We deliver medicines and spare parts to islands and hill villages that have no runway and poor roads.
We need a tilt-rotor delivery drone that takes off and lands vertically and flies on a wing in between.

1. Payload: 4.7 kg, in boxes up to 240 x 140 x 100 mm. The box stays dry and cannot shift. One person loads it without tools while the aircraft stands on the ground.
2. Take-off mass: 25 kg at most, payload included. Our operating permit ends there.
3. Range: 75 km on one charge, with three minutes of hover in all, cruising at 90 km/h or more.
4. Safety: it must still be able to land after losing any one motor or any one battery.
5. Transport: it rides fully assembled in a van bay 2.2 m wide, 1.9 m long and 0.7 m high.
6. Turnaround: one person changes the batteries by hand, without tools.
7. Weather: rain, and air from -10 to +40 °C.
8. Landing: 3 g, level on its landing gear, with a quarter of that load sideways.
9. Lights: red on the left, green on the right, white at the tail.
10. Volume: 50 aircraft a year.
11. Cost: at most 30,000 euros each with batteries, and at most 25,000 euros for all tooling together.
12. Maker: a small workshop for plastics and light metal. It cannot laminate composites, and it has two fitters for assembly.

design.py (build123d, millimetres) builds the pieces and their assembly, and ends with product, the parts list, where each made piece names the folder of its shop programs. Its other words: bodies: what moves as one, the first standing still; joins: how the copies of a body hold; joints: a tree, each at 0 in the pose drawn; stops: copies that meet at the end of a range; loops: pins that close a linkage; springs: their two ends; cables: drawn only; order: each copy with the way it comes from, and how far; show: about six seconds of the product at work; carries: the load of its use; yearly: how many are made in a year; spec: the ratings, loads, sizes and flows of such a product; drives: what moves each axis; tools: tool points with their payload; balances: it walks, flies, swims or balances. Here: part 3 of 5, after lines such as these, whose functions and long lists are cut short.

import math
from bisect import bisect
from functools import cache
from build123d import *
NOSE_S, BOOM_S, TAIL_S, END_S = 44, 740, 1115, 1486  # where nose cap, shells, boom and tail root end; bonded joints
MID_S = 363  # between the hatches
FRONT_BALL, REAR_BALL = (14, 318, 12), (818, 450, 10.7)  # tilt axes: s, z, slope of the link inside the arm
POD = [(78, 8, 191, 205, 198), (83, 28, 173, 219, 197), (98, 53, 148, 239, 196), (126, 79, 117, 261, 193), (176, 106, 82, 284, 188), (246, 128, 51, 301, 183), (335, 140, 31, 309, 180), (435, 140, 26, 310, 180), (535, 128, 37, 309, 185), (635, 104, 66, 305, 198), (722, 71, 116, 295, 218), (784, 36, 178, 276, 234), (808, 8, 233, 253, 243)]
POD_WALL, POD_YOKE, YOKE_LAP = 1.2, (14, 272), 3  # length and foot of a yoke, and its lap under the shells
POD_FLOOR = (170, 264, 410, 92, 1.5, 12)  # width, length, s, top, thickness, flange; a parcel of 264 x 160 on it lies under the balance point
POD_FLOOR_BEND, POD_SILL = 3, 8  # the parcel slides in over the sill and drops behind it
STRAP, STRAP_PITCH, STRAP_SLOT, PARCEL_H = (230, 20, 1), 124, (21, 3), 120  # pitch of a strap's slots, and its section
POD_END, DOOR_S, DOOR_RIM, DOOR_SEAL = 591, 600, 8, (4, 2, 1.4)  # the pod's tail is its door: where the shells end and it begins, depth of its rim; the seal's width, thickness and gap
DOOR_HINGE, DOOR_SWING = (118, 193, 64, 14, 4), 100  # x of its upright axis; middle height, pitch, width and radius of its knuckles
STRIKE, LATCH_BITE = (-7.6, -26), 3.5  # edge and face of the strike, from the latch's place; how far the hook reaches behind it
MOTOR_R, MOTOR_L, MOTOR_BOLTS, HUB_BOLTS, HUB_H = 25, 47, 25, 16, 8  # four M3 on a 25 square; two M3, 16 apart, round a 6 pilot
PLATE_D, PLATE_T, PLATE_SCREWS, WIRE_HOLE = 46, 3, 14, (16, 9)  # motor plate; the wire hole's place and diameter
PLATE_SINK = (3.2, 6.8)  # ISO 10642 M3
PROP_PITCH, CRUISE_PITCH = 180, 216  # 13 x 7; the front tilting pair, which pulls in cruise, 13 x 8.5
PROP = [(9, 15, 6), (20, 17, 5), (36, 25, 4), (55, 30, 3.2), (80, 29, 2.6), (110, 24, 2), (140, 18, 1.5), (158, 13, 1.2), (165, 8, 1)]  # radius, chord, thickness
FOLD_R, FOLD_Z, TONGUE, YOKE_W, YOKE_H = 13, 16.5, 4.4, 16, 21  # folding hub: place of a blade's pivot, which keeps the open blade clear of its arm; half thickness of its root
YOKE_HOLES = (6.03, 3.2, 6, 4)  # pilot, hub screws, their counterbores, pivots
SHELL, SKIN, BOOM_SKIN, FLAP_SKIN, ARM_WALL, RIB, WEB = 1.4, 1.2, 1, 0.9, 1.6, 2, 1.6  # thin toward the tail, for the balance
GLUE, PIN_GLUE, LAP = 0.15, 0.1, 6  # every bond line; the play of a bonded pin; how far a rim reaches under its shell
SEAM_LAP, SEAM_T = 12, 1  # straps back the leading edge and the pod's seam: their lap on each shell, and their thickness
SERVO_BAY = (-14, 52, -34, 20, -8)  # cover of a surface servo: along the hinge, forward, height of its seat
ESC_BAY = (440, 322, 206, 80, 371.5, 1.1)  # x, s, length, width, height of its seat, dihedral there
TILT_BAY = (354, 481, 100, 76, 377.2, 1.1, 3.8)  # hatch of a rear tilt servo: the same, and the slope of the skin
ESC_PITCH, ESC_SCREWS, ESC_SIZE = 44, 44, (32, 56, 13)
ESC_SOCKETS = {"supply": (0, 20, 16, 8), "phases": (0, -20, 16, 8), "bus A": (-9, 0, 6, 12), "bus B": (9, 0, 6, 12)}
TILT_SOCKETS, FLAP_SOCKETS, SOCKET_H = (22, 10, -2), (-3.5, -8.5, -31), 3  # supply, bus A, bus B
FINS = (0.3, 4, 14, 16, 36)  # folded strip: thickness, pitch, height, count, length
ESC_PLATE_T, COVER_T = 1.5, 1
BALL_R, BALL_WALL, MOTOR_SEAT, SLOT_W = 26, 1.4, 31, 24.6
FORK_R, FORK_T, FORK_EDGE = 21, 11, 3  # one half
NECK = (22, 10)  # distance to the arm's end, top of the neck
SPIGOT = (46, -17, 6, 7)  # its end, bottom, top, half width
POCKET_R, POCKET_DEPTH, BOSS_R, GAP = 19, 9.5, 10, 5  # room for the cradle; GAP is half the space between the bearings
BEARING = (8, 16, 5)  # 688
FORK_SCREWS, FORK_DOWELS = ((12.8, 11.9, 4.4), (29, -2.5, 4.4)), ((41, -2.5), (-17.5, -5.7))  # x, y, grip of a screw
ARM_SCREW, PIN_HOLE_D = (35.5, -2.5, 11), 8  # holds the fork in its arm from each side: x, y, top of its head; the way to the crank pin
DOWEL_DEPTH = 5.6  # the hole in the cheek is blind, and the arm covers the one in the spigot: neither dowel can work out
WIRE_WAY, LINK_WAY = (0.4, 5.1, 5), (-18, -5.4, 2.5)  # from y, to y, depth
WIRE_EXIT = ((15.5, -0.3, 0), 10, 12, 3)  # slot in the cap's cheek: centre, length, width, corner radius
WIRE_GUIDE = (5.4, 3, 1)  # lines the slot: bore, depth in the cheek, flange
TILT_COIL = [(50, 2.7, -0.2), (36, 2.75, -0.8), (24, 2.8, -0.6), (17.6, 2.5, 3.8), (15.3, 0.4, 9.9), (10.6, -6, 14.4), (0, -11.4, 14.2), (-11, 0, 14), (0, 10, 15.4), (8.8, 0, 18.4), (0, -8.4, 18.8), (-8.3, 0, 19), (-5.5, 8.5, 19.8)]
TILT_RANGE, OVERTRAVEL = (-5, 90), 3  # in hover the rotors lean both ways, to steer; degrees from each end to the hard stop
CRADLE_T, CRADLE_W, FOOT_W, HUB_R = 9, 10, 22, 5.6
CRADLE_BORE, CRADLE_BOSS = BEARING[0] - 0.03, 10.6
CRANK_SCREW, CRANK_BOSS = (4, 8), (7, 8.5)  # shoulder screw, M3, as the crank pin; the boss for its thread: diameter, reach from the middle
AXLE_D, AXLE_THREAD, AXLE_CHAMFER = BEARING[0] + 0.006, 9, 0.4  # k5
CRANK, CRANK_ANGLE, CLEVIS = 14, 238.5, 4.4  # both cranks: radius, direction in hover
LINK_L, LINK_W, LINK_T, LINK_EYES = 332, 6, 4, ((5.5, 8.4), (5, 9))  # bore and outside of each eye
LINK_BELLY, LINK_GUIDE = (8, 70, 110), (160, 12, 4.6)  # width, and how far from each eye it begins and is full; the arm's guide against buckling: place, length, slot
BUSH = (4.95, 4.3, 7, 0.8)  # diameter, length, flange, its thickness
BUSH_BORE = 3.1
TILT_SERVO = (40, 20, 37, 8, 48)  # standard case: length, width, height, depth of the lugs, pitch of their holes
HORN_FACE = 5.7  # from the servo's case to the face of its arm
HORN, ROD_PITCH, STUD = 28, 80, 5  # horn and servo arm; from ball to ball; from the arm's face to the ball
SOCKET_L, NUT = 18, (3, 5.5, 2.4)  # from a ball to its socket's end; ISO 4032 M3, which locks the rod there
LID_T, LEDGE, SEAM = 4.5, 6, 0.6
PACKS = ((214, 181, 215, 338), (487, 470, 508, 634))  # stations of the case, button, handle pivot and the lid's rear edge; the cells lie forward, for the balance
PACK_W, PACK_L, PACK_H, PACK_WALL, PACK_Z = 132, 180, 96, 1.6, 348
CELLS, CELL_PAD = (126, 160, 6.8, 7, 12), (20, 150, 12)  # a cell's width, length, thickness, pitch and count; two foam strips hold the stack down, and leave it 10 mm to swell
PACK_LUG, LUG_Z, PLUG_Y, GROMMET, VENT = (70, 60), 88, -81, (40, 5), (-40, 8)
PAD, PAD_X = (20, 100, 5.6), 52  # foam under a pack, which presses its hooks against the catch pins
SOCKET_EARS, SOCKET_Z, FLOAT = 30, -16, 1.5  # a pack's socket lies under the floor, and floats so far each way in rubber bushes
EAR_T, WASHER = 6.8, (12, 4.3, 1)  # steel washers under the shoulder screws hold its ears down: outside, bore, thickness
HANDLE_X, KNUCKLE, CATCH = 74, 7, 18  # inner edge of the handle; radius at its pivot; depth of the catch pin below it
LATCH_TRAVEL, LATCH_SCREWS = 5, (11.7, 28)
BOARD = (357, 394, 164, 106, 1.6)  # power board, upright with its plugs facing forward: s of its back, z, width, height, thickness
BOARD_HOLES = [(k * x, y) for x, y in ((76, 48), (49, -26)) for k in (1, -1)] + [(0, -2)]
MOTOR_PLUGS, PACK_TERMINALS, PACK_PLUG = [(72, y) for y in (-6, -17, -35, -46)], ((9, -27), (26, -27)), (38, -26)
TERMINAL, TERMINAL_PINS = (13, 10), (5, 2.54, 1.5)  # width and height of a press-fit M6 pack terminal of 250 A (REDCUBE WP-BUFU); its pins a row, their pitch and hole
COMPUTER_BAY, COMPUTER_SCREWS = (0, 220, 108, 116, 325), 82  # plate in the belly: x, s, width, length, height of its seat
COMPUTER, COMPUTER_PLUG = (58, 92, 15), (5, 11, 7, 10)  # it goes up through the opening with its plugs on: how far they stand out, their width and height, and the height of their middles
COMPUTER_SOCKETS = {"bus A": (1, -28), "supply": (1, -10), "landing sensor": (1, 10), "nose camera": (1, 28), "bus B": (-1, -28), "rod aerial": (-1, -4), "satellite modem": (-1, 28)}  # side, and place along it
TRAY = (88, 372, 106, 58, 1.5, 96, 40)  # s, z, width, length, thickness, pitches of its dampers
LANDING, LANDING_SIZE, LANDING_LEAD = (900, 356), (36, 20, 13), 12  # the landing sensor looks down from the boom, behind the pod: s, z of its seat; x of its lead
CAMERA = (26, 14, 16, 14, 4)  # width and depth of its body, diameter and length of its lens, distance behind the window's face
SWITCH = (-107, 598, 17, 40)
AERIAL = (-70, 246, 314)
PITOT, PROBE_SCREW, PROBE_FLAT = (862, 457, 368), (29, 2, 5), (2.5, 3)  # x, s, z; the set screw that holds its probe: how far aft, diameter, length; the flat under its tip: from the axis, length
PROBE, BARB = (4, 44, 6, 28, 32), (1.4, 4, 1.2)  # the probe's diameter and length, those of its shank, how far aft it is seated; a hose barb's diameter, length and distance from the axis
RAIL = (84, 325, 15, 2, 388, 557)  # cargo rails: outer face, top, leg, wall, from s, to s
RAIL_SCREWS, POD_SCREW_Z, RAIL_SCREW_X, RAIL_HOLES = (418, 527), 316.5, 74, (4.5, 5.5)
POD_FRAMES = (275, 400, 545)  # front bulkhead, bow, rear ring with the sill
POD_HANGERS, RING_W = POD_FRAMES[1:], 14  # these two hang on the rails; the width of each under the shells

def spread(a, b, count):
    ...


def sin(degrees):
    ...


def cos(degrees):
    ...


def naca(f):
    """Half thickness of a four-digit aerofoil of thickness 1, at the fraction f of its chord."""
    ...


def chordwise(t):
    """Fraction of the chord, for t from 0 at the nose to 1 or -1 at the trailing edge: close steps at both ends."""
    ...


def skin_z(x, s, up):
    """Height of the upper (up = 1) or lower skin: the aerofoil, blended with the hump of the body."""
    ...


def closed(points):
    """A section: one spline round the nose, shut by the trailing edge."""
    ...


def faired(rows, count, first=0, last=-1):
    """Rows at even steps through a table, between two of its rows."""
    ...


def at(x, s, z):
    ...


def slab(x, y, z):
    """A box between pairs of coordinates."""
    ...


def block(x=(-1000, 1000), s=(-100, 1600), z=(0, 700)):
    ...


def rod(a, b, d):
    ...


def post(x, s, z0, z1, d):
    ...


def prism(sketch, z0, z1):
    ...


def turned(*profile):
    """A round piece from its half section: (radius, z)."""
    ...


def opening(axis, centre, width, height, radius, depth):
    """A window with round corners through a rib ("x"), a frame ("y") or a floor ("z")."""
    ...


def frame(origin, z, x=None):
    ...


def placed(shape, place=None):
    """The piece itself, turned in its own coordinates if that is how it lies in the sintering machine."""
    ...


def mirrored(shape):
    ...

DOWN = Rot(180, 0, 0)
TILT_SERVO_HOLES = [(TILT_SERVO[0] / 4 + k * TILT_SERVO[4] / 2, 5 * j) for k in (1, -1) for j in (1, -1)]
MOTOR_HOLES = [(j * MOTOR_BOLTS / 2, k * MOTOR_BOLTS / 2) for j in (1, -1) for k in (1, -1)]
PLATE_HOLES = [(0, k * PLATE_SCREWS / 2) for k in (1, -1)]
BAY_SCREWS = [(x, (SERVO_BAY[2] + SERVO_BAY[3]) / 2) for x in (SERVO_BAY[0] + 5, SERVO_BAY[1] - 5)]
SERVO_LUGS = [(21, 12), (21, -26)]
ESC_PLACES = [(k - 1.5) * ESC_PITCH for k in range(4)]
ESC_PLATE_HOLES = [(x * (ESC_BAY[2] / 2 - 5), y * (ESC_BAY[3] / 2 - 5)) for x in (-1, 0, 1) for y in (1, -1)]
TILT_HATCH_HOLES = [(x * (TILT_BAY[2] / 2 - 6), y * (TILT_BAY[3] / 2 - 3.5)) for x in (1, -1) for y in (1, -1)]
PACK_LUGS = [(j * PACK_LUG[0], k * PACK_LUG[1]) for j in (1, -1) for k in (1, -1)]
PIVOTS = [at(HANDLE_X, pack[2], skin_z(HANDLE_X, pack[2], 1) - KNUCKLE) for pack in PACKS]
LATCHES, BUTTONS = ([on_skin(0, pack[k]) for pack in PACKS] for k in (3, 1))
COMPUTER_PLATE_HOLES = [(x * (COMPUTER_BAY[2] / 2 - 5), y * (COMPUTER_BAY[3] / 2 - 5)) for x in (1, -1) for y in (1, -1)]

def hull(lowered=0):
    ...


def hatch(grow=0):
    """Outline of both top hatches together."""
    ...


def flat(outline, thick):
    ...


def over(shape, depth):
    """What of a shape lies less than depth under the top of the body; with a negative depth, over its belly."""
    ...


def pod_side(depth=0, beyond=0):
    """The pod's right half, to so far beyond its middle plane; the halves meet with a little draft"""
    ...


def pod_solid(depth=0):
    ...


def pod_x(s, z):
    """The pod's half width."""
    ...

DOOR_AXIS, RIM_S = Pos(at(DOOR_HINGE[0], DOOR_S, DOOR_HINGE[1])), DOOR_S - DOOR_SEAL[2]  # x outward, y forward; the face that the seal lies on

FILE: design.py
DOOR_LATCH = frame(at(16 - pod_x(RIM_S, DOOR_HINGE[1]), DOOR_S + 20, DOOR_HINGE[1]), (0, -1, 0), (0, 0, -1))  # on the left: y inward, z aft
KNUCKLES = [DOOR_AXIS * Pos(0, 0, k * DOOR_HINGE[2] / 2) for k in (1, -1)]
HEEL = (5, DOOR_S - POD_END)  # thickness and length of a knuckle's heel


def yoke_way(s, grow):
    return opening("x", at(0, s, POD_YOKE[1] + 40), POD_YOKE[0] + 2 * grow, 80 + 2 * grow, POD_YOKE[0] / 2 - 0.1 + grow, 400)


def pod_openings():
    """Seen from the right: slots for the frames' yokes."""
    with BuildSketch() as outline:
        with Locations([(-s, POD_YOKE[1] + 40) for s in POD_HANGERS]):
            RectangleRounded(POD_YOKE[0] + 0.6, 80.6, POD_YOKE[0] / 2 + 0.2)
    return outline.sketch


@cache
def make_pod_shell_right():
    with BuildPart() as half:
        add(pod_side(0, -GLUE / 2))
        add([pod_side(POD_WALL, 3), block(s=(POD_END - GLUE, 900))], mode=Mode.SUBTRACT)
        extrude(Plane.YZ * pod_openings(), amount=200, both=True, mode=Mode.SUBTRACT)
    return half.part


def make_pod_shell_left():
    return mirrored(make_pod_shell_right())


def pod_layer(shape, outer, inner):
    """What of a shape lies between two depths under the pod's skin."""
    with BuildPart() as layer:
        add(shape)
        add(pod_solid(outer), mode=Mode.INTERSECT)
        add(pod_solid(inner), mode=Mode.SUBTRACT)
    return layer.part


def pod_strap(first, last, z=(0, 400)):
    """Backs the seam of the pod's halves between two stations."""
    return pod_layer(block((-SEAM_LAP, SEAM_LAP), (first, last), z), POD_WALL + GLUE, POD_WALL + GLUE + SEAM_T)


def make_pod_nose_strap():
    """It is solid behind the pod's tip."""
    with BuildPart() as strap:
        add(block((-SEAM_LAP, SEAM_LAP), (0, POD_FRAMES[0] - RING_W / 2 - GLUE)))
        add(pod_solid(POD_WALL + GLUE), mode=Mode.INTERSECT)
        add(pod_solid(POD_WALL + GLUE + SEAM_T) & block(s=(POD[0][0] + 11, POD_FRAMES[0])), mode=Mode.SUBTRACT)
    return placed(strap.part)


def make_pod_keel_strap():
    return placed(pod_strap(POD_FRAMES[0] + RING_W / 2 + GLUE, POD_FRAMES[2] - RING_W / 2 - GLUE, (0, POD_FLOOR[3])))


def make_door_rim():
    """A ring that laps under both shells. It has the seal's face, the hinges' lugs and stops, the latch's strike and two straps for the seam."""
    (_, z, pitch, wide, radius), (edge, face), under = DOOR_HINGE, STRIKE, POD_WALL + GLUE
    with BuildPart() as lugs:
        with BuildSketch():
            Polygon((-15, DOOR_SEAL[2]), (0, DOOR_SEAL[2]), (radius * cos(30), radius * sin(30)), (0, HEEL[1]), (-15, HEEL[1]), align=None)
            Circle(radius)
        extrude(amount=wide / 2 + 6, both=True)
        Cylinder(radius + 0.4, wide + 0.6, mode=Mode.SUBTRACT)
        add(slab((-HEEL[0] / 2, 9), (-9, 12), (-wide / 2 - 0.3, wide / 2 + 0.3)), mode=Mode.SUBTRACT)
    with BuildPart() as room:
        add(pod_solid(under + WEB) & block(s=(POD_END - SEAM_LAP - 1, RIM_S - RIB)))
        add([block((0, 200), z=(z - pitch, z + pitch)), DOOR_LATCH * slab((-13, 13), (-30, 0), (face, 0))], mode=Mode.SUBTRACT)
    with BuildPart() as rim:
        add([pod_solid() & block(s=(POD_END, RIM_S)), pod_solid(under) & block(s=(POD_END - SEAM_LAP, POD_END + 1))])
        add([room.part, pod_solid(DOOR_RIM)], mode=Mode.SUBTRACT)
        add([DOOR_LATCH * slab((-13, 13), (edge - 4, edge), (face, -20 - DOOR_SEAL[2])), *(place * lugs.part - pod_solid(DOOR_RIM - 1) for place in KNUCKLES)])
        add(pod_strap(POD_FRAMES[2] + POD_YOKE[0] / 2 + YOKE_LAP + GLUE, POD_END - SEAM_LAP + 1))
        add([place * rod((0, 0, -20), (0, 0, 20), 3 + PIN_GLUE) for place in KNUCKLES], mode=Mode.SUBTRACT)
    return placed(rim.part)


def make_door_seal():
    """Foam strip, squeezed by three tenths."""
    wide, thick, _ = DOOR_SEAL
    return placed(pod_layer(block(s=(RIM_S, RIM_S + thick)), (DOOR_RIM - wide) / 2, (DOOR_RIM + wide) / 2))


def make_pod_door():
    """The pod's tail swings to the right until the heels of its knuckles meet the rim, and a parcel goes straight in from behind.."""
    (_, z, pitch, wide, radius), edge = DOOR_HINGE, STRIKE[0]
    with BuildPart() as knuckle:
        with BuildSketch():
            Polygon((0, 0), (-14, 0), (-20, -22), (-13, -22), (radius * cos(35), -radius * sin(35)), align=None)
            Circle(radius)
            with Locations(Rot(0, 0, -DOOR_SWING)):
                Rectangle(*HEEL, align=(Align.CENTER, Align.MIN))
            Circle(1.65, mode=Mode.SUBTRACT)
        extrude(amount=wide / 2, both=True)
    with BuildPart() as room:
        add(pod_solid(POD_WALL) & block(s=(DOOR_S + WEB, 900)))
        add([block((0, 200), (DOOR_S, DOOR_S + 24), (z - pitch + 16, z + pitch - 16)), DOOR_LATCH * slab((-11, 11), (-30, 1.8), (-21, 2))], mode=Mode.SUBTRACT)
    with BuildPart() as door:
        add(pod_solid() & block(s=(DOOR_S, 900)))
        add([room.part, pod_solid(DOOR_RIM)], mode=Mode.SUBTRACT)
        add([place * knuckle.part - pod_solid(DOOR_RIM - 1) for place in KNUCKLES])
        # the latch's guide, and the ways of its button, hook, slide and spring
        add([DOOR_LATCH * slab(*b) for b in (((-11, 11), (edge - 2, 1.8), (-20, 2)), ((-11, 11), (0, 10), (-17, 2)), ((-15, 15), (2, 52), (-17, -9)))])
        add([DOOR_LATCH * slab(*b) for b in (((-8.2, 8.2), (-30, 7.4), (-17, -0.6)), ((-8.2, 8.2), (edge + 0.35, 3), (-21, -16)), ((-8.2, 8.2), (0, 40.5), (-18, -11)), ((-2.8, 2.8), (30, 48), (-18, -11)))], mode=Mode.SUBTRACT)
        add([DOOR_LATCH * rod((k * LATCH_SCREWS[0], LATCH_SCREWS[1], -18), (k * LATCH_SCREWS[0], LATCH_SCREWS[1], -10.5), 1.7) for k in (1, -1)], mode=Mode.SUBTRACT)
    return placed(door.part)


def make_door_latch():
    """A push on its button lifts the hook off the strike. The hook's face is square to the door's pull, and its ramp lets the door shut by a push.."""
    (edge, face), back = STRIKE, 1.9 - LATCH_TRAVEL
    hook = [(back, face - 10), (edge + 1.5, face - 10), (edge - LATCH_BITE, face - 1.4), (edge - LATCH_BITE, face - 0.1), (edge + 0.4, face - 0.1), (edge + 0.4, -16.8)]
    with BuildPart() as latch:
        with BuildSketch(Plane.YZ):
            Polygon(*hook, (-17, -16.8), (-13.6, -0.8), (back, -0.8), (back, -11.3), (30, -11.3), (30, -16.8), (back, -16.8), align=None)
        extrude(amount=8, both=True)
    return latch.part


def pod_frame(s, foot=0):
    """A ring of T section under both shells, from this height up."""
    lug, (width, _, middle, top, thick, _), hangs = (RAIL[0] - RAIL[3] - 11, RAIL[0] - RAIL[3] - 0.05), POD_FLOOR, s in POD_HANGERS
    web, ledge = block(s=(s - 2.5, s + 2.5)), block((6 - width / 2, width / 2 - 6), (s - 2.5, s + 11.5) if s < middle else (s - 11.5, s + 2.5), (top - thick - 4, top - thick - GLUE))
    # the ledge carries the floor; the front bulkhead and the rear sill stop the parcel
    with BuildPart() as bulkhead:
        add(block(s=(s - SKIN / 2, s + SKIN / 2), z=(0, top + (PARCEL_H if s < middle else POD_SILL))))
        if s < middle:
            add([opening("y", at(k * 54, s, top + 58), 76, 84, 24, 4) for k in (1, -1)], mode=Mode.SUBTRACT)
        else:
            add(web & block(z=(top - thick - 4, top + POD_SILL)))
    with BuildPart() as room:
        add(pod_solid(3.2) & block(s=(s - 12, s + 12)))
        add(web, mode=Mode.SUBTRACT)
        add(pod_solid(11) & block(s=(s - 11, s + 11), z=(0, POD_YOKE[1] + 8 if hangs else RAIL[1])))
        add([bulkhead.part, ledge], mode=Mode.SUBTRACT)
    with BuildPart() as ring:
        add([block(s=(s - RING_W / 2, s + RING_W / 2)), *([yoke_way(s, YOKE_LAP)] if hangs else [])])
        add(pod_solid(POD_WALL + GLUE), mode=Mode.INTERSECT)
        add([ledge, *([pod_solid() & yoke_way(s, 0)] if hangs else [])])
        add([room.part, block(z=(-1, foot))], mode=Mode.SUBTRACT)
        if hangs:
            add([opening("x", at(k * sum(lug) / 2, s, (POD_YOKE[1] + POD_SCREW_Z + 6) / 2), POD_YOKE[0] - 0.4, POD_SCREW_Z + 5 - POD_YOKE[1], POD_YOKE[0] / 2 - 0.5, lug[1] - lug[0]) for k in (1, -1)])
            add(rod(at(-100, s, POD_SCREW_Z), at(100, s, POD_SCREW_Z), 6), mode=Mode.SUBTRACT)
    return placed(ring.part)


def make_front_pod_frame():
    return pod_frame(POD_FRAMES[0])


def make_pod_bow():
    """It ends under its yoke, and carries the strap of the pod's upper seam."""
    foot = POD_YOKE[1] - 8
    with BuildPart() as bow:
        add([pod_frame(POD_FRAMES[1], foot), pod_strap(POD_FRAMES[0] + RING_W / 2 + GLUE, POD_FRAMES[2] - POD_YOKE[0] / 2 - YOKE_LAP - GLUE, (foot, 400))])
    return placed(bow.part)


def make_rear_pod_frame():
    return pod_frame(POD_FRAMES[2])


def pod_floor_holes():
    """Slots for the straps, and windows."""
    with BuildSketch() as holes:
        with GridLocations(STRAP_PITCH, STRAP[0], 2, 2):
            RectangleRounded(*STRAP_SLOT, 0.5)
        with GridLocations(56, 50, 2, 5):
            RectangleRounded(42, 32, 10)
    return holes.sketch


def make_pod_floor():
    """Its long edges are folded up, and guide the parcel."""
    width, length, _, _, thick, flange = POD_FLOOR
    with BuildPart() as floor:
        with BuildSketch(Plane.XZ):
            RectangleRounded(width, 4 * flange, POD_FLOOR_BEND + thick, align=(Align.CENTER, Align.MIN))
            with Locations((0, thick)):
                RectangleRounded(width - 2 * thick, 5 * flange, POD_FLOOR_BEND, align=(Align.CENTER, Align.MIN), mode=Mode.SUBTRACT)
            Rectangle(2 * width, 2 * flange, mode=Mode.INTERSECT)
        extrude(amount=length / 2, both=True)
        extrude(pod_floor_holes(), amount=thick, mode=Mode.SUBTRACT)
    return floor.part


def make_cargo_rail():
    """Aluminium angle along X, its corner on the axis; it turns end for end for the other side."""
    _, top, leg, wall, first, last = RAIL
    with BuildPart() as rail:
        with BuildSketch(Plane.YZ):
            Polygon((0, 0), (leg, 0), (leg, wall), (wall, wall), (wall, leg), (0, leg), align=None)
        extrude(amount=(last - first) / 2, both=True)
        with Locations([(k * (RAIL_SCREWS[1] - RAIL_SCREWS[0]) / 2, RAIL[0] - RAIL_SCREW_X, wall) for k in (1, -1)]):
            Hole(RAIL_HOLES[0] / 2)
        with Locations([Pos(k * (POD_HANGERS[1] - POD_HANGERS[0]) / 2, wall, top - POD_SCREW_Z) * Rot(-90, 0, 0) for k in (1, -1)]):
            Hole(RAIL_HOLES[1] / 2)
    return rail.part


# ================================================================ tilt unit
FORK_SLOPE = (FRONT_BALL[2] + REAR_BALL[2]) / 2
CRANK_PIN = (CRANK * cos(CRANK_ANGLE), CRANK * sin(CRANK_ANGLE))
PIN_HOLE = (CRANK * cos(CRANK_ANGLE - FORK_SLOPE), CRANK * sin(CRANK_ANGLE - FORK_SLOPE))


def stop_face(angle, side):
    """Two points of the face that the cradle's flank meets, when it points at that angle."""
    return [(r * cos(angle) - side * CRADLE_W / 2 * sin(angle), r * sin(angle) + side * CRADLE_W / 2 * cos(angle)) for r in (12, 30)]


def fork_outline():
    with BuildSketch() as outline:
        Circle(FORK_R)
        Polygon((0, -FORK_R), (NECK[0], -FORK_R), NECK, (0, NECK[1]), align=None)
        fillet(outline.vertices().sort_by_distance((18.5, NECK[1], 0))[0], 5.1)
    return outline.sketch


def fork_spigot():
    end, bottom, top, _ = SPIGOT
    with BuildSketch() as spigot:
        Polygon((NECK[0] - 1, -FORK_R), (NECK[0], -FORK_R), (NECK[0], bottom), (end - 1, bottom), (end, bottom + 1), (end, top - 1), (end - 1, top), (NECK[0], top), NECK, (NECK[0] - 1, NECK[1]), align=None)
        fillet([v for v in spigot.vertices() if v.X == NECK[0] and bottom <= v.Y <= top], 1.6)
    return spigot.sketch


def fork_room(deep):
    """Where the cradle swings: the deep part goes round the bearing's boss."""
    hover = 90 - FORK_SLOPE
    first, last = stop_face(hover + TILT_RANGE[0] - OVERTRAVEL, -1), stop_face(hover + TILT_RANGE[1] + OVERTRAVEL, 1)
    with BuildSketch() as room:
        Circle(POCKET_R)
        with Locations(FORK_SCREWS[0][:2]):
            Circle(3.3, mode=Mode.SUBTRACT)
        with Locations(FORK_DOWELS[1]):
            Circle(2.4, mode=Mode.SUBTRACT)
        for centre in (FORK_SCREWS[0][:2], FORK_DOWELS[1]):
            fillet(room.vertices().sort_by_distance((*centre, 0))[:2], 1.6)
        if deep:
            Circle(BOSS_R, mode=Mode.SUBTRACT)
        else:
            Polygon(first[0], first[1], (-25, 40), last[1], last[0], (0, 0), align=None)
    return room.sketch


def fork_half(cap):
    """One half of the fork, open toward -z. The cap takes the screws' heads, the other half their threads."""
    with BuildPart() as half:
        extrude(fork_outline(), amount=FORK_T)
        fillet(half.edges().group_by(Axis.Z)[-1].filter_by(lambda e: e.center().X < NECK[0] - 0.1), FORK_EDGE)
        extrude(fork_spigot(), amount=SPIGOT[3])
        extrude(fork_room(False), amount=GAP, mode=Mode.SUBTRACT)
        extrude(fork_room(True), amount=POCKET_DEPTH - 0.5, mode=Mode.SUBTRACT)
        add([slab((12, SPIGOT[0] + 1), (low, high), (-1, depth)) for low, high, depth in (WIRE_WAY, LINK_WAY)] + [slab((0, 12), (LINK_WAY[0], -12), (-1, LINK_WAY[2]))], mode=Mode.SUBTRACT)
        # H7 seat of the bearing, with a lead-in and a shoulder for the outer ring
        add([rod((0, 0, 0), (0, 0, GAP + BEARING[2]), BEARING[1]), rod((0, 0, 0), (0, 0, FORK_T), BEARING[1] - 2.5), Pos(0, 0, GAP) * Solid.make_cone(BEARING[1] / 2 + 0.3, BEARING[1] / 2, 0.3)], mode=Mode.SUBTRACT)
        add([rod((x, y, 0), (x, y, depth), 2) for (x, y), depth in zip(FORK_DOWELS, (FORK_T, DOWEL_DEPTH))] + [rod((x, y, 0), (x, y, FORK_T), 2.7 if cap else 2.5) for x, y, _ in FORK_SCREWS], mode=Mode.SUBTRACT)
        add(rod((*ARM_SCREW[:2], 0), (*ARM_SCREW[:2], FORK_T), 3), mode=Mode.SUBTRACT)
        if cap:
            add([rod((x, y, grip), (x, y, FORK_T), 4.8) for x, y, grip in FORK_SCREWS] + [rod((*PIN_HOLE, 0), (*PIN_HOLE, FORK_T), PIN_HOLE_D)], mode=Mode.SUBTRACT)
            add(opening("z", WIRE_EXIT[0], *WIRE_EXIT[1:], 2 * FORK_T + 2), mode=Mode.SUBTRACT)
    return half.part


def make_fork_cap():
    return fork_half(True)


def make_fork_base():
    return placed(fork_half(False).mirror(Plane.XY))


def make_wire_guide():
    """Lines the slot in the fork's cheek. The sleeved wires are potted in its bore, so they bend only in their coil."""
    (centre, length, width, radius), (bore, depth, flange) = WIRE_EXIT, WIRE_GUIDE
    with BuildPart() as way_out:
        with BuildLine() as path:
            ThreePointArc(*TILT_COIL[3:6])
        with BuildSketch(Plane(path.line @ 0, z_dir=path.line % 0)):
            Circle(bore / 2)
        sweep(path=path.line)
    with BuildPart() as guide:
        with BuildSketch(Plane(Vector(centre) + (0, 0, FORK_T))):
            RectangleRounded(length - 2 * GLUE, width - 2 * GLUE, radius - GLUE)
        extrude(amount=-depth)
        with BuildSketch(Plane(Vector(centre) + (0, 0, FORK_T))):
            RectangleRounded(length - 2 * GLUE, width + 2, radius - GLUE)
        extrude(amount=flange)
        add(way_out.part, mode=Mode.SUBTRACT)
    return placed(guide.part)


def cradle_outline():
    top = MOTOR_SEAT - PLATE_T
    with BuildSketch() as outline:
        Polygon((CRADLE_W / 2, 0), (CRADLE_W / 2, top - 4.5), (FOOT_W / 2, top - 4.5), (FOOT_W / 2, top), (-FOOT_W / 2, top), (-FOOT_W / 2, top - 4.5), (-CRADLE_W / 2, top - 4.5), (-CRADLE_W / 2, 0), align=None)
        Circle(HUB_R)
        SlotCenterPoint((CRANK_PIN[0] / 2, CRANK_PIN[1] / 2), CRANK_PIN, 8)
        fillet([v for v in outline.vertices() if abs(math.hypot(v.X, v.Y) - HUB_R) < 0.01 and abs(v.Y) > 0.01 or abs(v.Y - top + 4.5) < 0.01 and abs(v.X) < FOOT_W / 2 - 1], 2.1)
    return outline.sketch


def make_cradle():
    """The lever that carries the motor plate; the link's eye lies in its clevis."""
    top = MOTOR_SEAT - PLATE_T
    with BuildPart() as cradle:
        extrude(cradle_outline(), amount=CRADLE_T / 2, both=True)
        Cylinder(CRADLE_BOSS / 2, 2 * GAP)
        Hole(CRADLE_BORE / 2)
        add(rod((*CRANK_PIN, 0), (*CRANK_PIN, -CRANK_BOSS[1]), CRANK_BOSS[0]))
        with Locations((*CRANK_PIN, CRADLE_T / 2)):
            CounterBoreHole(1.5, CRANK_SCREW[0] / 2, CRANK_SCREW[1] - 0.1)
        with BuildSketch():
            with Locations(Rot(0, 0, CRANK_ANGLE)):
                Rectangle(20, 10, align=(Align.MIN, Align.CENTER))
            Circle(HUB_R + 0.05, mode=Mode.SUBTRACT)
        extrude(amount=CLEVIS / 2, both=True, mode=Mode.SUBTRACT)
        add([rod((k * PLATE_SCREWS / 2, top, 0), (k * PLATE_SCREWS / 2, top - 9, 0), 3) for k in (1, -1)], mode=Mode.SUBTRACT)
    return cradle.part


def make_tilt_axle():
    half = GAP + BEARING[2]
    with BuildPart() as axle:
        Cylinder(AXLE_D / 2, 2 * half)
        chamfer(axle.edges().filter_by(GeomType.CIRCLE), AXLE_CHAMFER)
        Hole(1.25)
        with Locations(Pos(0, 0, half), Pos(0, 0, -half) * DOWN):
            Hole(1.5, AXLE_THREAD)
    return axle.part


def link_outline():
    belly, begins, full = LINK_BELLY
    with BuildSketch() as outline:
        edge = [(0, LINK_W / 2), (begins, LINK_W / 2), (full, belly / 2), (LINK_L - full, belly / 2), (LINK_L - begins, LINK_W / 2), (LINK_L, LINK_W / 2)]
        Polygon(*((x, -y) for x, y in edge), *edge[::-1], align=None)
        for x, (_, d) in zip((0, LINK_L), LINK_EYES):
            with Locations((x, 0)):
                Circle(d / 2)
        fillet([v for v in outline.vertices() if abs(abs(v.Y) - LINK_W / 2) < 0.01 and min(v.X, LINK_L - v.X) < begins / 2], 4)
    return outline.sketch


def make_tilt_link():
    with BuildPart() as link:
        extrude(link_outline(), amount=LINK_T / 2, both=True)
        for x, (d, _) in zip((0, LINK_L), LINK_EYES):
            with Locations((x, 0)):
                Hole(d / 2)
    return link.part


def make_link_bush():
    d, length, flange, thick = BUSH
    with BuildPart() as bush:
        with BuildSketch(Plane.XZ):
            Polygon((BUSH_BORE / 2, 0), (d / 2 - 0.2, 0), (d / 2, 0.2), (d / 2, length), (flange / 2, length), (flange / 2, length + thick), (BUSH_BORE / 2, length + thick), align=None)
        revolve(axis=Axis.Z)
    return bush.part


def motor_plate_outline():
    with BuildSketch() as outline:
        Circle(PLATE_D / 2)
        with Locations((WIRE_HOLE[0], 0), (-WIRE_HOLE[0], 0)):
            Circle(WIRE_HOLE[1] / 2, mode=Mode.SUBTRACT)
        with Locations(MOTOR_HOLES):
            Circle(1.65, mode=Mode.SUBTRACT)
    return outline.sketch


def make_motor_plate():
    with BuildPart() as plate:
        extrude(motor_plate_outline(), amount=-PLATE_T)
        with Locations(PLATE_HOLES):
            CounterSinkHole(PLATE_SINK[0] / 2, PLATE_SINK[1] / 2, counter_sink_angle=90)
    return plate.part


def fairing_solid(depth):
    with BuildPart() as solid:
        with BuildSketch(Plane.XY):
            with BuildLine():
                radius, top = BALL_R - depth, MOTOR_SEAT - 0.3 + depth
                arc = CenterArc((0, 0), radius, -90, 93)
                Polyline(arc @ 1, ((arc @ 1).X - (top - (arc @ 1).Y) * sin(3), top), (0, top), arc @ 0)
            make_face()
        revolve(axis=Axis.Y)
    return solid.part


FAIRING_SEAT = GAP + BEARING[2] + 3


@cache
def make_fairing_cap():
    """Half of the ball that swings with the motor; the arm passes through its slot."""
    with BuildPart() as room:
        add(fairing_solid(BALL_WALL))
        add([rod((0, 0, GAP + BEARING[2]), (0, 0, 30), 10), *(slab((x - 1, x + 1), (MOTOR_SEAT - PLATE_T - 3.2, MOTOR_SEAT - PLATE_T - 0.2), (20, 30)) for x in (7, -7))], mode=Mode.SUBTRACT)
    with BuildPart() as half:
        add(fairing_solid(0))
        add([room.part, slab((-40, 40), (-40, 40), (-40, 0.05))], mode=Mode.SUBTRACT)
        with BuildSketch():
            Polygon((0, 0), *((50 * cos(a), 50 * sin(a)) for a in (-157, -90, -20, 47)), align=None)
        extrude(amount=SLOT_W / 2, mode=Mode.SUBTRACT)
        add([rod((0, 0, 8), (0, 0, 30), 3.3), rod((0, 0, FAIRING_SEAT), (0, 0, 30), 6.1), rod((-30, 14, 0), (0, 14, 0), 3)], mode=Mode.SUBTRACT)
    return placed(half.part)


def make_fairing_base():
    return placed(make_fairing_cap().mirror(Plane.XY))


# ================================================================ propellers
def blade(hand, rows, pitch=PROP_PITCH):
    """A twisted blade along X that pushes the air toward -z; hand 1 turns anticlockwise."""
    sections = []
    for r, chord, thick in faired(rows, 16):
        twist = math.degrees(math.atan(pitch / (2 * math.pi * max(r, 40)))) * min(max(r - rows[0][0] - 2, 0) / 30, 1)
        points = []
        for t in spread(-1, 1, 13):
            f = chordwise(t)
            ahead, high = chord * (0.45 - f), math.copysign(thick * naca(f) + 0.2 * f, t) + chord * 0.14 * (f * (1 - f) - 0.2) * min(twist / 10, 1)
            points.append(Vector(r, hand * (ahead * cos(twist) - high * sin(twist)), ahead * sin(twist) + high * cos(twist)))
        sections.append(closed(points))
    return Solid.make_loft(sections)


def propeller(hand, pitch=PROP_PITCH):
    with BuildPart() as prop:
        Cylinder(14, HUB_H, rotation=(0, 0, 90), align=(Align.CENTER, Align.CENTER, Align.MIN))
        chamfer(prop.edges().filter_by(GeomType.CIRCLE), 0.5)
        add([Rot(0, 0, turn) * Pos(0, 0, HUB_H / 2) * blade(hand, PROP, pitch) for turn in (0, 180)])
        Hole(3.03)
        with GridLocations(0, HUB_BOLTS, 1, 2):
            Hole(1.6)
    return prop.part


def make_propeller_ccw():
    return propeller(1)


def make_propeller_cw():
    return propeller(-1)


def make_cruise_propeller_ccw():
    return propeller(1, CRUISE_PITCH)


def make_cruise_propeller_cw():
    return propeller(-1, CRUISE_PITCH)


def folding_blade(hand):
    """Along X from its pivot, which lies along Y."""
    rows = [(24, 6, 6), (36, 19, 5), *PROP[3:]]
    with BuildPart() as piece:
        with BuildSketch(Plane.YZ):
            Rectangle(7.8, 2 * TONGUE)
            chamfer(vertices(), 1.2)
        extrude(amount=13)
        with BuildSketch(Plane.XZ):
            Circle(TONGUE - 0.8)
        extrude(amount=3.9, both=True)
        add(Pos(-FOLD_R, 0, 0) * blade(hand, rows))
        add(rod((0, -5, 0), (0, 5, 0), 4.05), mode=Mode.SUBTRACT)
    return piece.part


def make_folding_blade_ccw():
    return folding_blade(1)


def make_folding_blade_cw():
    return folding_blade(-1)


def yoke_outline():
    with BuildSketch() as outline:
        RectangleRounded(2 * FOLD_R + 11, YOKE_W, 2)
        SlotOverall(HUB_BOLTS + 9, 11, rotation=90)
        fillet([v for v in outline.vertices() if abs(abs(v.Y) - YOKE_W / 2) < 0.01 and abs(v.X) < FOLD_R], 5.5)
    return outline.sketch


def yoke_slots():
    with BuildSketch() as slots:
        with GridLocations(2 * (FOLD_R - TONGUE - 0.05 + 10), 0, 2, 1):
            RectangleRounded(20, 8, 1.6)
    return slots.sketch


def make_blade_yoke():
    """The slots' end walls and floors stop the blades, folded and open."""
    pilot, clearance, counterbore, pivot = YOKE_HOLES
    with BuildPart() as yoke:
        extrude(yoke_outline(), amount=YOKE_H)
        extrude(Pos(0, 0, FOLD_Z - TONGUE - 0.05) * yoke_slots(), amount=YOKE_H, mode=Mode.SUBTRACT)
        Hole(pilot / 2)
        with Locations([(0, k * HUB_BOLTS / 2, YOKE_H) for k in (1, -1)]):
            CounterBoreHole(clearance / 2, counterbore / 2, YOKE_H - HUB_H)
        add([rod((k * FOLD_R, 0, FOLD_Z), (k * FOLD_R, j * k * YOKE_W, FOLD_Z), d) for k in (1, -1) for j, d in ((1, pivot), (-1, 3))], mode=Mode.SUBTRACT)
    return yoke.part


# ================================================================ batteries
def lid_outline(which, grow):
    """The lid without its handle."""
    _, _, pivot, rear = PACKS[which]
    first, nose = (0, MID_S + SEAM / 2)[which], pivot - 0.6
    right = [(110, -first), (110, -nose), (HANDLE_X + 9, -nose), (HANDLE_X, -nose + KNUCKLE), (HANDLE_X, -rear + 0.8 * (1 - which))]
    with BuildSketch() as outline:
        Polygon(*[(-x, y) for x, y in right], *right[::-1], align=None)
        fillet(outline.vertices().group_by(Axis.Y)[0], 16)
        if grow:
            offset(amount=grow, kind=Kind.INTERSECTION)
    return outline.sketch


def pivot_way(which, first, last, d):
    p = PIVOTS[which]
    return [rod((k * first, p.Y, p.Z), (k * last, p.Y, p.Z), d) for k in (1, -1)]

def lid(which):
    """The pack's lid is the hatch; under it stand its posts, ledges that hold the pack's cover down, the handle's lugs and the latch's guide."""
    centre, latch, p, seat, cover = PACKS[which][0], LATCHES[which], PIVOTS[which], PACK_Z + LUG_Z, PACK_Z + PACK_H + COVER_T
    plan = prism(hatch(-SEAM) & lid_outline(which, 0), 400, 520)
    with BuildPart() as under:
        add([post(x, centre + y, seat, 515, 7) for x, y in PACK_LUGS] + [block((k * 66.5, k * (66.5 + WEB)), (centre - PACK_LUG[1], centre + PACK_LUG[1]), (seat, 515)) for k in (1, -1)])
        add([block((k * (PAD_X + 2), k * 67), (centre - PACK_LUG[1], centre + PACK_LUG[1]), (cover, cover + WEB)) for k in (1, -1)])
        add([slab((k * 66.5, k * (HANDLE_X - 0.2)), (p.Y - 5, p.Y + 5), (p.Z - 5, 515)) for k in (1, -1)] + [latch * slab((-15, 15), (2, 52), (-17, 3)), BUTTONS[which] * rod((0, 0, -7), (0, 0, 3), 26)])
    with BuildPart() as pocket:
        add(prism(hatch(-LEDGE - 3) & lid_outline(which, -4), 390, 520))
        add(hull(2), mode=Mode.INTERSECT)
        add(under.part, mode=Mode.SUBTRACT)
    with BuildPart() as piece:
        add([over(plan, LID_T), under.part])
        add(pocket.part, mode=Mode.SUBTRACT)
        add(hull(), mode=Mode.INTERSECT)
        add([*pivot_way(which, 60, HANDLE_X, 3 + PIN_GLUE), *pivot_way(which, HANDLE_X + 1, HANDLE_X + 20, 3.4), *(post(x, centre + y, seat - 1, seat + 9.5, 2.3) for x, y in PACK_LUGS)], mode=Mode.SUBTRACT)
        add([BUTTONS[which] * rod((0, 0, -depth), (0, 0, 2), d) for depth, d in ((1.5, 22.3), (9, 19.2))], mode=Mode.SUBTRACT)
        # the finger recess, and the ways of the latch and its spring
        add(latch * (rod((0, -8, 1), (0, 42, 17.5), 26) & slab((-20, 20), (-8, 45), (-9.5, 12))), mode=Mode.SUBTRACT)
        add([latch * slab(*b) for b in (((-8.2, 8.2), (-2, 30.2 + LATCH_TRAVEL), (-18, -11)), ((-2.8, 2.8), (30, 48), (-18, -11)), ((-6.2, 6.2), (10.95, 20.05 + LATCH_TRAVEL), (-12, 2)), ((-7, 7), (-2, 6.5), (-12, 2)))], mode=Mode.SUBTRACT)
        add([latch * rod((k * LATCH_SCREWS[0], LATCH_SCREWS[1], -18), (k * LATCH_SCREWS[0], LATCH_SCREWS[1], -9.5), 1.7) for k in (1, -1)], mode=Mode.SUBTRACT)
    return placed(piece.part)


def make_front_lid():
    return lid(0)


def make_rear_lid():
    return lid(1)


def handle(which):
    """The U-shaped strip of the hatch. Its hooks lock the pack in its well, and the latch holds it down."""
    p, last = PIVOTS[which], (MID_S - SEAM / 2, BOOM_S)[which]
    with BuildPart() as hook:
        with BuildSketch(Plane.YZ.offset(HANDLE_X + 0.4)):
            Polygon((0, 0), *((-aft, skin_z(HANDLE_X + 4.4, aft - p.Y, 1) - p.Z - 1) for aft in (0.4, 13)), (-9, -CATCH + 4), (-7, -CATCH - 8), (7, -CATCH - 8), (7, -CATCH - 4), (1.5, -CATCH - 2), (-2.2, -CATCH - 2), (-2.2, -CATCH + 5), (3, -5), align=None)
        extrude(amount=4)
        add(frame((HANDLE_X + 0.4, 0, 0), (1, 0, 0), (0, -1, 0)) * Solid.make_cone(KNUCKLE - 1, 1, 5.4))
    with BuildPart() as tongue:
        with BuildSketch(Plane.YZ):
            Polygon((-5.6, -2), (-10, -2), (-10, -20.5), (-4, -20.5), (-0.8, -17.8), (-0.8, -17), (-5.6, -17), align=None)
        extrude(amount=6.5, both=True)
    with BuildPart() as piece:
        add(prism(hatch(-SEAM), 400, 520))
        add(block(s=(-p.Y - 0.2, last)), mode=Mode.INTERSECT)
        add(prism(lid_outline(which, SEAM), 390, 530), mode=Mode.SUBTRACT)
        add(hull(), mode=Mode.INTERSECT)
        add(hull(LID_T), mode=Mode.SUBTRACT)
        add([Pos(0, p.Y, p.Z) * h for h in (hook.part, hook.part.mirror(Plane.YZ))] + [LATCHES[which] * tongue.part])
        add(pivot_way(which, HANDLE_X - 1, HANDLE_X + 20, 3.2), mode=Mode.SUBTRACT)
    return placed(piece.part)


def make_front_handle():
    return handle(0)


def make_rear_handle():
    return handle(1)


def make_latch():
    with BuildPart() as latch:
        with BuildSketch(Plane.YZ):
            Polygon((-4.6, -16.8), (30, -16.8), (30, -11.3), (-0.6, -11.3), (-4.6, -15.6), align=None)
        extrude(amount=8, both=True)
        with BuildSketch(Plane.YZ):
            Polygon((11, -12), (20, -12), (20, -7), (13, -1.5), (11, -1.5), align=None)
        extrude(amount=6, both=True)
    return latch.part


LATCH_SPRING = (0.5, 5, 9, 18, 22.5)  # wire, outside, coils, fitted and free length


def make_latch_spring():
    wire, outer, _, fitted, _ = LATCH_SPRING
    with BuildPart() as spring:
        Cylinder(outer / 2, fitted, align=(Align.CENTER, Align.CENTER, Align.MIN))
        Hole(outer / 2 - wire)
    return spring.part


def keeper_outline():
    with BuildSketch() as outline:
        with Locations((0, 27)):
            RectangleRounded(30, 50, 2)
        with Locations([(k * LATCH_SCREWS[0], LATCH_SCREWS[1]) for k in (1, -1)]):
            Circle(1.2, mode=Mode.SUBTRACT)
    return outline.sketch


def make_latch_keeper():
    return flat(keeper_outline(), COVER_T)


def case_lugs():
    with BuildSketch() as outline:
        with GridLocations(0, 2 * PACK_LUG[1], 1, 2):
            SlotCenterToCenter(2 * PACK_LUG[0], 7.6)
        with Locations(PACK_LUGS):
            Circle(1.55, mode=Mode.SUBTRACT)
    return outline.sketch


def make_pack_case():
    with BuildPart() as case:
        with BuildSketch():
            RectangleRounded(PACK_W, PACK_L, 3)
        extrude(amount=PACK_H)
        chamfer(case.edges().group_by(Axis.Z)[0], 1.5)
        extrude(Pos(0, 0, LUG_Z - 4) * case_lugs(), amount=4)
        with BuildSketch(Plane.XY.offset(2)):
            RectangleRounded(PACK_W - 2 * PACK_WALL, PACK_L - 2 * PACK_WALL, 1.4)
        extrude(amount=PACK_H, mode=Mode.SUBTRACT)
        # two ribs keep the cells off the plug and the management board
        add([slab((k * 52, k * (PACK_W / 2 - 1)), (PLUG_Y + 7, PLUG_Y + 8.6), (1, PACK_H - 6)) for k in (1, -1)])
        with BuildSketch():
            with Locations((0, PLUG_Y)):
                Rectangle(44.2, 12.2)
        extrude(amount=2, mode=Mode.SUBTRACT)
    return case.part


def pack_cover_outline():
    with BuildSketch() as outline:
        RectangleRounded(PACK_W, PACK_L, 3)
        for x, d in (GROMMET, VENT):
            with Locations((x, PLUG_Y)):
                Circle(d / 2, mode=Mode.SUBTRACT)
    return outline.sketch


def make_pack_cover():
    return flat(pack_cover_outline(), COVER_T)


# ================================================================ plates and boards
def servo_cover_outline():
    x0, x1, y0, y1, _ = SERVO_BAY
    with BuildSketch() as outline:
        with Locations(((x0 + x1) / 2, 0)):
            RectangleRounded(x1 - x0, y1 - y0, 4)
        with Locations((1.5, 0)):
            RectangleRounded(5, 36, 2, mode=Mode.SUBTRACT)
        with Locations([(x, 0) for x, _ in BAY_SCREWS]):
            Circle(1.2, mode=Mode.SUBTRACT)
    return outline.sketch


def make_servo_cover():
    return flat(servo_cover_outline(), COVER_T)


def tilt_hatch_outline():
    with BuildSketch() as outline:
        RectangleRounded(*TILT_BAY[2:4], 4)
        with Locations(TILT_HATCH_HOLES):
            Circle(1.2, mode=Mode.SUBTRACT)
    return outline.sketch


def make_tilt_hatch():
    return flat(tilt_hatch_outline(), COVER_T)


def esc_plate_outline():
    with BuildSketch() as outline:
        RectangleRounded(*ESC_BAY[2:4], 5)
        with Locations(*ESC_PLATE_HOLES, *((x, k * ESC_SCREWS / 2) for x in ESC_PLACES for k in (1, -1))):
            Circle(1.65, mode=Mode.SUBTRACT)
    return outline.sketch


def make_esc_plate():
    """With its fins, the speed controllers' heat sink under the wing."""
    return flat(esc_plate_outline(), ESC_PLATE_T)


def computer_plate_outline():
    with BuildSketch() as outline:
        RectangleRounded(*COMPUTER_BAY[2:4], 5)
        with Locations(*COMPUTER_PLATE_HOLES, *((0, k * COMPUTER_SCREWS / 2) for k in (1, -1))):
            Circle(1.65, mode=Mode.SUBTRACT)
    return outline.sketch


def make_computer_plate():
    """With its fins, the vision computer's heat sink in the belly."""
    return flat(computer_plate_outline(), ESC_PLATE_T)


def make_fin_pack():
    """A folded strip, bonded on with heat-conducting epoxy; the air runs along Y."""
    thick, pitch, height, count, length = FINS
    with BuildPart() as fins:
        with BuildSketch(Plane.XZ):
            with Locations((-thick / 2, 0)):
                Rectangle((count - 1) * pitch + thick, height, align=(Align.MIN, Align.MIN))
            with Locations([((k + 0.5) * pitch, height / 2 + (thick if k % 2 else -thick)) for k in range(count - 1)]):
                Rectangle(pitch - thick, height, mode=Mode.SUBTRACT)
        extrude(amount=-length)
    return fins.part


def tray_outline():
    with BuildSketch() as outline:
        RectangleRounded(*TRAY[2:4], 8)
        with GridLocations(*TRAY[5:7], 2, 2):
            Circle(1.65, mode=Mode.SUBTRACT)
        with GridLocations(42, 0, 2, 1):
            RectangleRounded(20, 30, 5, mode=Mode.SUBTRACT)
    return outline.sketch


def make_avionics_tray():
    return flat(tray_outline(), TRAY[4])


BOARD_CORNER, BOARD_HOLE_D = 3, 3.2


def make_power_board():
    count, pitch, hole = TERMINAL_PINS
    with BuildPart() as board:
        with BuildSketch():
            RectangleRounded(*BOARD[2:4], BOARD_CORNER)
            with Locations(BOARD_HOLES):
                Circle(BOARD_HOLE_D / 2, mode=Mode.SUBTRACT)
            with Locations([(k * x, y) for x, y in PACK_TERMINALS for k in (1, -1)]), GridLocations(pitch, pitch, count, count):
                Circle(hole / 2, mode=Mode.SUBTRACT)
        extrude(amount=BOARD[4])
    return board.part


# ================================================================ bought pieces
def tube(d, bore, z0, z1):
    return turned((bore / 2, z0), (d / 2, z0), (d / 2, z1), (bore / 2, z1))


def screw(kind, d, length):
    """ISO 4762 cap, ISO 7380 button, ISO 10642 countersunk, a set screw, or a pan-head tapping screw."""
    r, tip = d / 2, [(0, -length), (0.38 * d, -length), (d / 2, 0.12 * d - length)]
    wide = {2.5: 2.25, 3: 2.75, 4: 3.5, 5: 4.25}.get(d)
    profile = {
        "cap": lambda: [*tip, (r, 0), (wide, 0), (wide, 0.9 * d), (wide - 0.08 * d, d), (0, d)],
        "button": lambda: [*tip, (r, 0), (0.95 * d, 0), (0.95 * d, 0.08 * d), (0.75 * d, 0.36 * d), (0.4 * d, 0.55 * d), (0, 0.55 * d)],
        "sunk": lambda: [*tip, (r, -0.62 * d), (1.12 * d, 0), (0, 0)],
        "set": lambda: [*tip, (r, 0), (0, 0)],
        "tapping": lambda: [(0, -length), (0.1 * d, -length), (r, 0.8 * d - length), (r, 0), (0.95 * d, 0), (0.95 * d, 0.48 * d), (0.62 * d, 0.83 * d), (0, 0.83 * d)],
    }[kind]()
    with BuildPart() as piece:
        add(turned(*profile))
        with BuildSketch(Plane.XY.offset(profile[-1][1])):
            if kind == "tapping":
                Rectangle(d, 0.2 * d)
                Rectangle(0.2 * d, d)
            else:
                RegularPolygon({"cap": 0.4, "set": 0.25}.get(kind, 0.33) * d, 6, major_radius=False)
        extrude(amount=-0.42 * d, mode=Mode.SUBTRACT)
    return piece.part


def dowel(d, length):
    return turned((0, 0), (0.4 * d, 0), (d / 2, 0.1 * d), (d / 2, length - 0.1 * d), (0.4 * d, length), (0, length))


def nut(d, across_flats, height):
    with BuildPart() as piece:
        with BuildSketch():
            RegularPolygon(across_flats / 2, 6, major_radius=False)
            Circle(d / 2, mode=Mode.SUBTRACT)
        extrude(amount=height)
    return piece.part


def insert(d, length):
    return tube(d + 1, d, -length, 0)


def bearing_ring(outer):
    bore, d, width = BEARING
    return turned((5.5, 0), (d / 2 - 0.3, 0), (d / 2, 0.3), (d / 2, width - 0.3), (d / 2 - 0.3, width), (5.5, width)) if outer else tube(10.6, bore, 0, width)


def carbon_tube(d, length, wall=1):
    return tube(d, d - 2 * wall, 0, length)


def unit(width, length, height, radius=3, holes=()):
    """The case of an electronic unit, standing on z = 0."""
    with BuildPart() as case:
        with BuildSketch():
            RectangleRounded(width, length, radius)
        extrude(amount=height)
        chamfer(case.edges().group_by(Axis.Z)[-1], 0.8)
        if holes:
            with BuildSketch():
                SlotCenterToCenter(holes, 9)
                with GridLocations(holes, 0, 2, 1):
                    Circle(1.6, mode=Mode.SUBTRACT)
            extrude(amount=2)
    return case.part


def make_motor_stator():
    """Base ring, bearing tube and twelve wound teeth."""
    with BuildPart() as stator:
        add(turned((4, 0), (MOTOR_R - 1, 0), (MOTOR_R - 1, 2.5), (MOTOR_R - 4, 2.5), (MOTOR_R - 4, 5), (8, 5), (8, 37), (3.03, 37), (3.03, 2), (4, 2)))
        add(tube(2 * MOTOR_R - 2, 2 * MOTOR_R - 6, 7, 9))
        with BuildSketch(Plane.XY.offset(2.5)):
            with PolarLocations(MOTOR_R - 2.2, 6, 30):
                Rectangle(2, 5)
        extrude(amount=4.5)
        with BuildSketch(Plane.XY.offset(10)):
            with PolarLocations(13.8, 12, 15):
                Rectangle(13, 3.8)
        extrude(amount=26)
        add([rod((x, y, 0), (x, y, 5), 3) for x, y in MOTOR_HOLES] + [rod((WIRE_HOLE[0] - 1, 0, 0), (WIRE_HOLE[0] - 1, 0, 5), 7)], mode=Mode.SUBTRACT)
    return stator.part


def make_motor_bell():
    """The ribbed bell with its magnets, slotted crown and shaft."""
    ribs = [p for z in range(13, 36, 3) for p in ((MOTOR_R, z), (MOTOR_R - 0.6, z + 0.6), (MOTOR_R, z + 1.2))]
    with BuildPart() as bell:
        add(turned((21, 9.6), (MOTOR_R, 9.6), *ribs, (MOTOR_R, 37.5), (MOTOR_R - 1, 43), (MOTOR_R - 4, 45), (14, 45.5), (13, MOTOR_L), (3, MOTOR_L), (3, MOTOR_L + 7), (0, MOTOR_L + 7), (0, 2.2), (3, 2.2), (3, 37.1), (5, 37.1), (5, 40), (13, 40), (14, 43), (21, 42.5)))
        add([Rot(0, 0, 30 * k) * opening("x", (MOTOR_R - 2, 0, 40), 8, 3.6, 1.5, 6) for k in range(12)], mode=Mode.SUBTRACT)
        add([rod((0, k * HUB_BOLTS / 2, 39), (0, k * HUB_BOLTS / 2, MOTOR_L), 3) for k in (1, -1)], mode=Mode.SUBTRACT)
    return bell.part


def shoulder_screw(length):
    """Socket shoulder screw, 4 across, M3."""
    with BuildPart() as piece:
        add(turned((0, -length - 4), (1.5, -length - 4), (1.5, -length), (1.99, -length), (1.99, 0), (3.5, 0), (3.5, 3), (0, 3)))
        with BuildSketch(Plane.XY.offset(3)):
            RegularPolygon(1, 6, major_radius=False)
        extrude(amount=-1.8, mode=Mode.SUBTRACT)
    return piece.part


def make_tilt_servo():
    length, width, height, lug_depth, pitch = TILT_SERVO
    with BuildPart() as case:
        add(opening("z", (length / 4, 0, -height / 2), length, width, 1.5, height))
        add(opening("z", (length / 4, 0, -lug_depth - 1.25), pitch + 7, width - 2, 1.5, 2.5))
        add([opening("z", (x, 0, -height), 7, 12, 1, 2 * SOCKET_H) for x in TILT_SOCKETS])
        add([rod((x, y, -5), (x, y, -15), 3.2) for x, y in TILT_SERVO_HOLES] + [rod((0, 0, 0), (0, 0, -6), 6.06)], mode=Mode.SUBTRACT)
    return case.part


def servo_arm(length, face, thick, hub):
    """A servo's splined shaft with its aluminium arm, tapped M3."""
    with BuildPart() as output:
        with BuildSketch(Plane.XY.offset(face - thick)):
            SlotCenterPoint((length / 2, 0), (length, 0), 7)
            Circle(hub / 2)
            with Locations((length, 0)):
                Circle(1.5, mode=Mode.SUBTRACT)
        extrude(amount=thick)
        add(rod((0, 0, -5.95), (0, 0, face - 0.5), 6))
    return output.part


def make_tilt_servo_arm():
    return servo_arm(CRANK, HORN_FACE, 4, 11)


def make_flap_servo():
    with BuildPart() as case:
        add([slab((-8, 22), (-5, 5), (-35, 0)), slab((-15, 29), (-1, 1), (-22, -12)), *(slab((-8 - SOCKET_H, -8), (-3.5, 3.5), (z - 2.2, z + 2.2)) for z in FLAP_SOCKETS)])
        add([rod((-y, -2, 4 - x), (-y, 2, 4 - x), 2.4) for x, y in SERVO_LUGS] + [rod((0, 0, 0), (0, 0, -6), 6.06)], mode=Mode.SUBTRACT)
    return case.part


def make_flap_servo_arm():
    return servo_arm(HORN, 4, 3, 8)


def make_ball_stud():
    with BuildPart() as stud:
        add(turned((0, -3), (1.5, -3), (1.5, 0), (2.5, 0), (2.5, 1.8), (1.3, 2.2), (1.3, STUD), (0, STUD)))
        with Locations((0, 0, STUD)):
            Sphere(2.4)
    return stud.part


def make_ball_socket():
    with BuildPart() as socket:
        Cylinder(4, 3.6)
        add([rod((3, 0, 0), (9, 0, 0), 3.4), rod((8, 0, 0), (SOCKET_L, 0, 0), 5.4)])
        Sphere(2.43, mode=Mode.SUBTRACT)
        add(rod((9, 0, 0), (SOCKET_L, 0, 0), 3), mode=Mode.SUBTRACT)
    return socket.part


def make_speed_controller():
    with BuildPart() as case:
        add([unit(*ESC_SIZE), *(opening("z", (x, y, ESC_SIZE[2]), width, length, 1, 2 * SOCKET_H) for x, y, width, length in ESC_SOCKETS.values())])
        add([rod((0, k * ESC_SCREWS / 2, 0), (0, k * ESC_SCREWS / 2, 7), 3) for k in (1, -1)], mode=Mode.SUBTRACT)
    return case.part


def make_cell_block():
    """Twelve pouch cells in series."""
    width, length, thick, pitch, count = CELLS
    with BuildPart() as cells:
        with Locations([(0, 0, pitch * k) for k in range(count)]):
            Box(width, length, thick, align=(Align.CENTER, Align.CENTER, Align.MIN))
        Box(width - 2, length - 2, pitch * (count - 1), align=(Align.CENTER, Align.CENTER, Align.MIN))
    return cells.part


def make_pack_vent():
    """A membrane lets the pack breathe, and bursts if a cell gasses."""
    r = VENT[1] / 2
    return turned((r - 1.5, -3), (r, -3), (r, 0), (r + 2, 0), (r + 2, 1.5), (0, 1.5), (0, 1), (r - 1.5, 1))


def make_pack_plug():
    with BuildPart() as plug:
        add([slab((-22, 22), (-6, 6), (0, 20)), slab((-25, 25), (-7, 7), (2, 4))])
        add(slab((-18.05, 18.05), (-4.05, 4.05), (0, 14)), mode=Mode.SUBTRACT)
    return plug.part


def make_pack_socket():
    """A tower with a lead-in, on a body with two ears."""
    with BuildPart() as socket:
        add(slab((-18, 18), (-4, 4), (0, 12 - SOCKET_Z)))
        chamfer(socket.edges().group_by(Axis.Z)[-1], FLOAT + 0.5)
        add([slab((-22, 22), (-7, 7), (0, 12)), opening("z", (0, 0, EAR_T / 2), 2 * SOCKET_EARS + 11, 14, 4, EAR_T)])
        with GridLocations(2 * SOCKET_EARS, 0, 2, 1):
            Hole(CRANK_SCREW[0] / 2 + FLOAT)
    return socket.part


def top_hat(bore, d, length, flange):
    """A rubber bush; its flange stands on z = 0."""
    return turned((bore / 2, -length), (d / 2, -length), (d / 2, 0), (flange / 2, 0), (flange / 2, 1.5), (bore / 2, 1.5))


def make_vision_computer():
    """With the plugs of its leads."""
    proud, wide, high, z = COMPUTER_PLUG
    with BuildPart() as case:
        add([unit(*COMPUTER), *(opening("x", (side * COMPUTER[0] / 2, y, z), wide, high, 1, 2 * proud) for side, y in COMPUTER_SOCKETS.values())])
        add([rod((0, k * COMPUTER_SCREWS / 2, 0), (0, k * COMPUTER_SCREWS / 2, 7), 3) for k in (1, -1)], mode=Mode.SUBTRACT)
    return case.part


def make_pack_button():
    return turned((0, -18), (9.5, -18), (9.5, -1.5), (11, -1.5), (11, -0.2), (8.5, -0.2), (8.5, -0.9), (7, -0.9), (7, 0), (0, 0))


def make_arming_switch():
    with BuildPart() as switch:
        add([opening("z", (0, 0, -0.75), *SWITCH[2:], 2, 2.5), opening("z", (0, 0, -9), SWITCH[2] - 4, SWITCH[3] - 4, 2, 14), opening("z", (0, 6, 1), 9, 14, 2, 2)])
    return switch.part


def make_nose_camera():
    body, deep, lens, long, _ = CAMERA
    with BuildPart() as camera:
        add([opening("z", (0, 0, deep / 2), body, body, 2, deep), rod((0, 0, deep), (0, 0, deep + long), lens)])
    return camera.part


def make_landing_sensor():
    with BuildPart() as sensor:
        add(unit(*LANDING_SIZE))
        with Locations([(k * LANDING_SIZE[0] / 4, 0, LANDING_SIZE[2]) for k in (1, -1)]):
            Hole(5, 1)
    return sensor.part


def make_damper():
    return turned((0, -5), (1.5, -5), (1.5, 0), (4, 0), (3.4, 4), (4, 8), (1.5, 8), (1.5, 2.5), (0, 2.5))


def make_rod_aerial():
    top = PACK_Z - 8 - AERIAL[2]
    with BuildPart() as aerial:
        add([rod((0, 0, -2), (0, 0, top), 8), frame((0, -6, 0), (0, 1, 0)) * turned((0, 0), (3, 0), (4.6, 2), (4.6, 68), (3.6, 74), (1.5, 77), (0, 77))])
    return aerial.part


def make_tail_light():
    with BuildPart() as light:
        with BuildSketch():
            Ellipse(21, 14)
        with BuildSketch(Plane.XY.offset(5)):
            Ellipse(17, 11)
        with BuildSketch(Plane.XY.offset(8)):
            Ellipse(8, 5)
        loft()
        add(rod((0, 0, -6), (0, 0, 1), 12))
    return light.part


def make_wing_light():
    return turned((0, -6), (4, -6), (4, 0.3), (5, 0.3), (5, 3), (3, 6.5), (0, 7))


def make_pitot_probe():
    """Along Z from its seat. Total pressure passes from the tip to one barb, static pressure from two side holes to the other."""
    (d, length, shank, held, seat), (barb, long, apart) = PROBE, BARB
    with BuildPart() as probe:
        add(turned((0, 0), (shank / 2 - 0.3, 0), (shank / 2, 0.3), (shank / 2, held), (d / 2, held + 2), (d / 2, length - 4), (1.2, length), (0, length)))
        add([rod((k * apart, 0, -long), (k * apart, 0, 1), barb) for k in (1, -1)])
        with Locations((PROBE_FLAT[0], 0, seat - PROBE_SCREW[0])):
            Box(shank, shank, PROBE_FLAT[1], align=(Align.MIN, Align.CENTER, Align.CENTER), mode=Mode.SUBTRACT)
        add([rod((k * apart, 0, -long), (k * apart, 0, held + k + 4), 0.8) for k in (1, -1)], mode=Mode.SUBTRACT)
        add([rod((apart, 0, held + 4.5), (0, 0, length + 0.2), 0.7), rod((-apart, -d, held + 2.6), (-apart, d, held + 2.6), 0.5)], mode=Mode.SUBTRACT)
    return probe.part
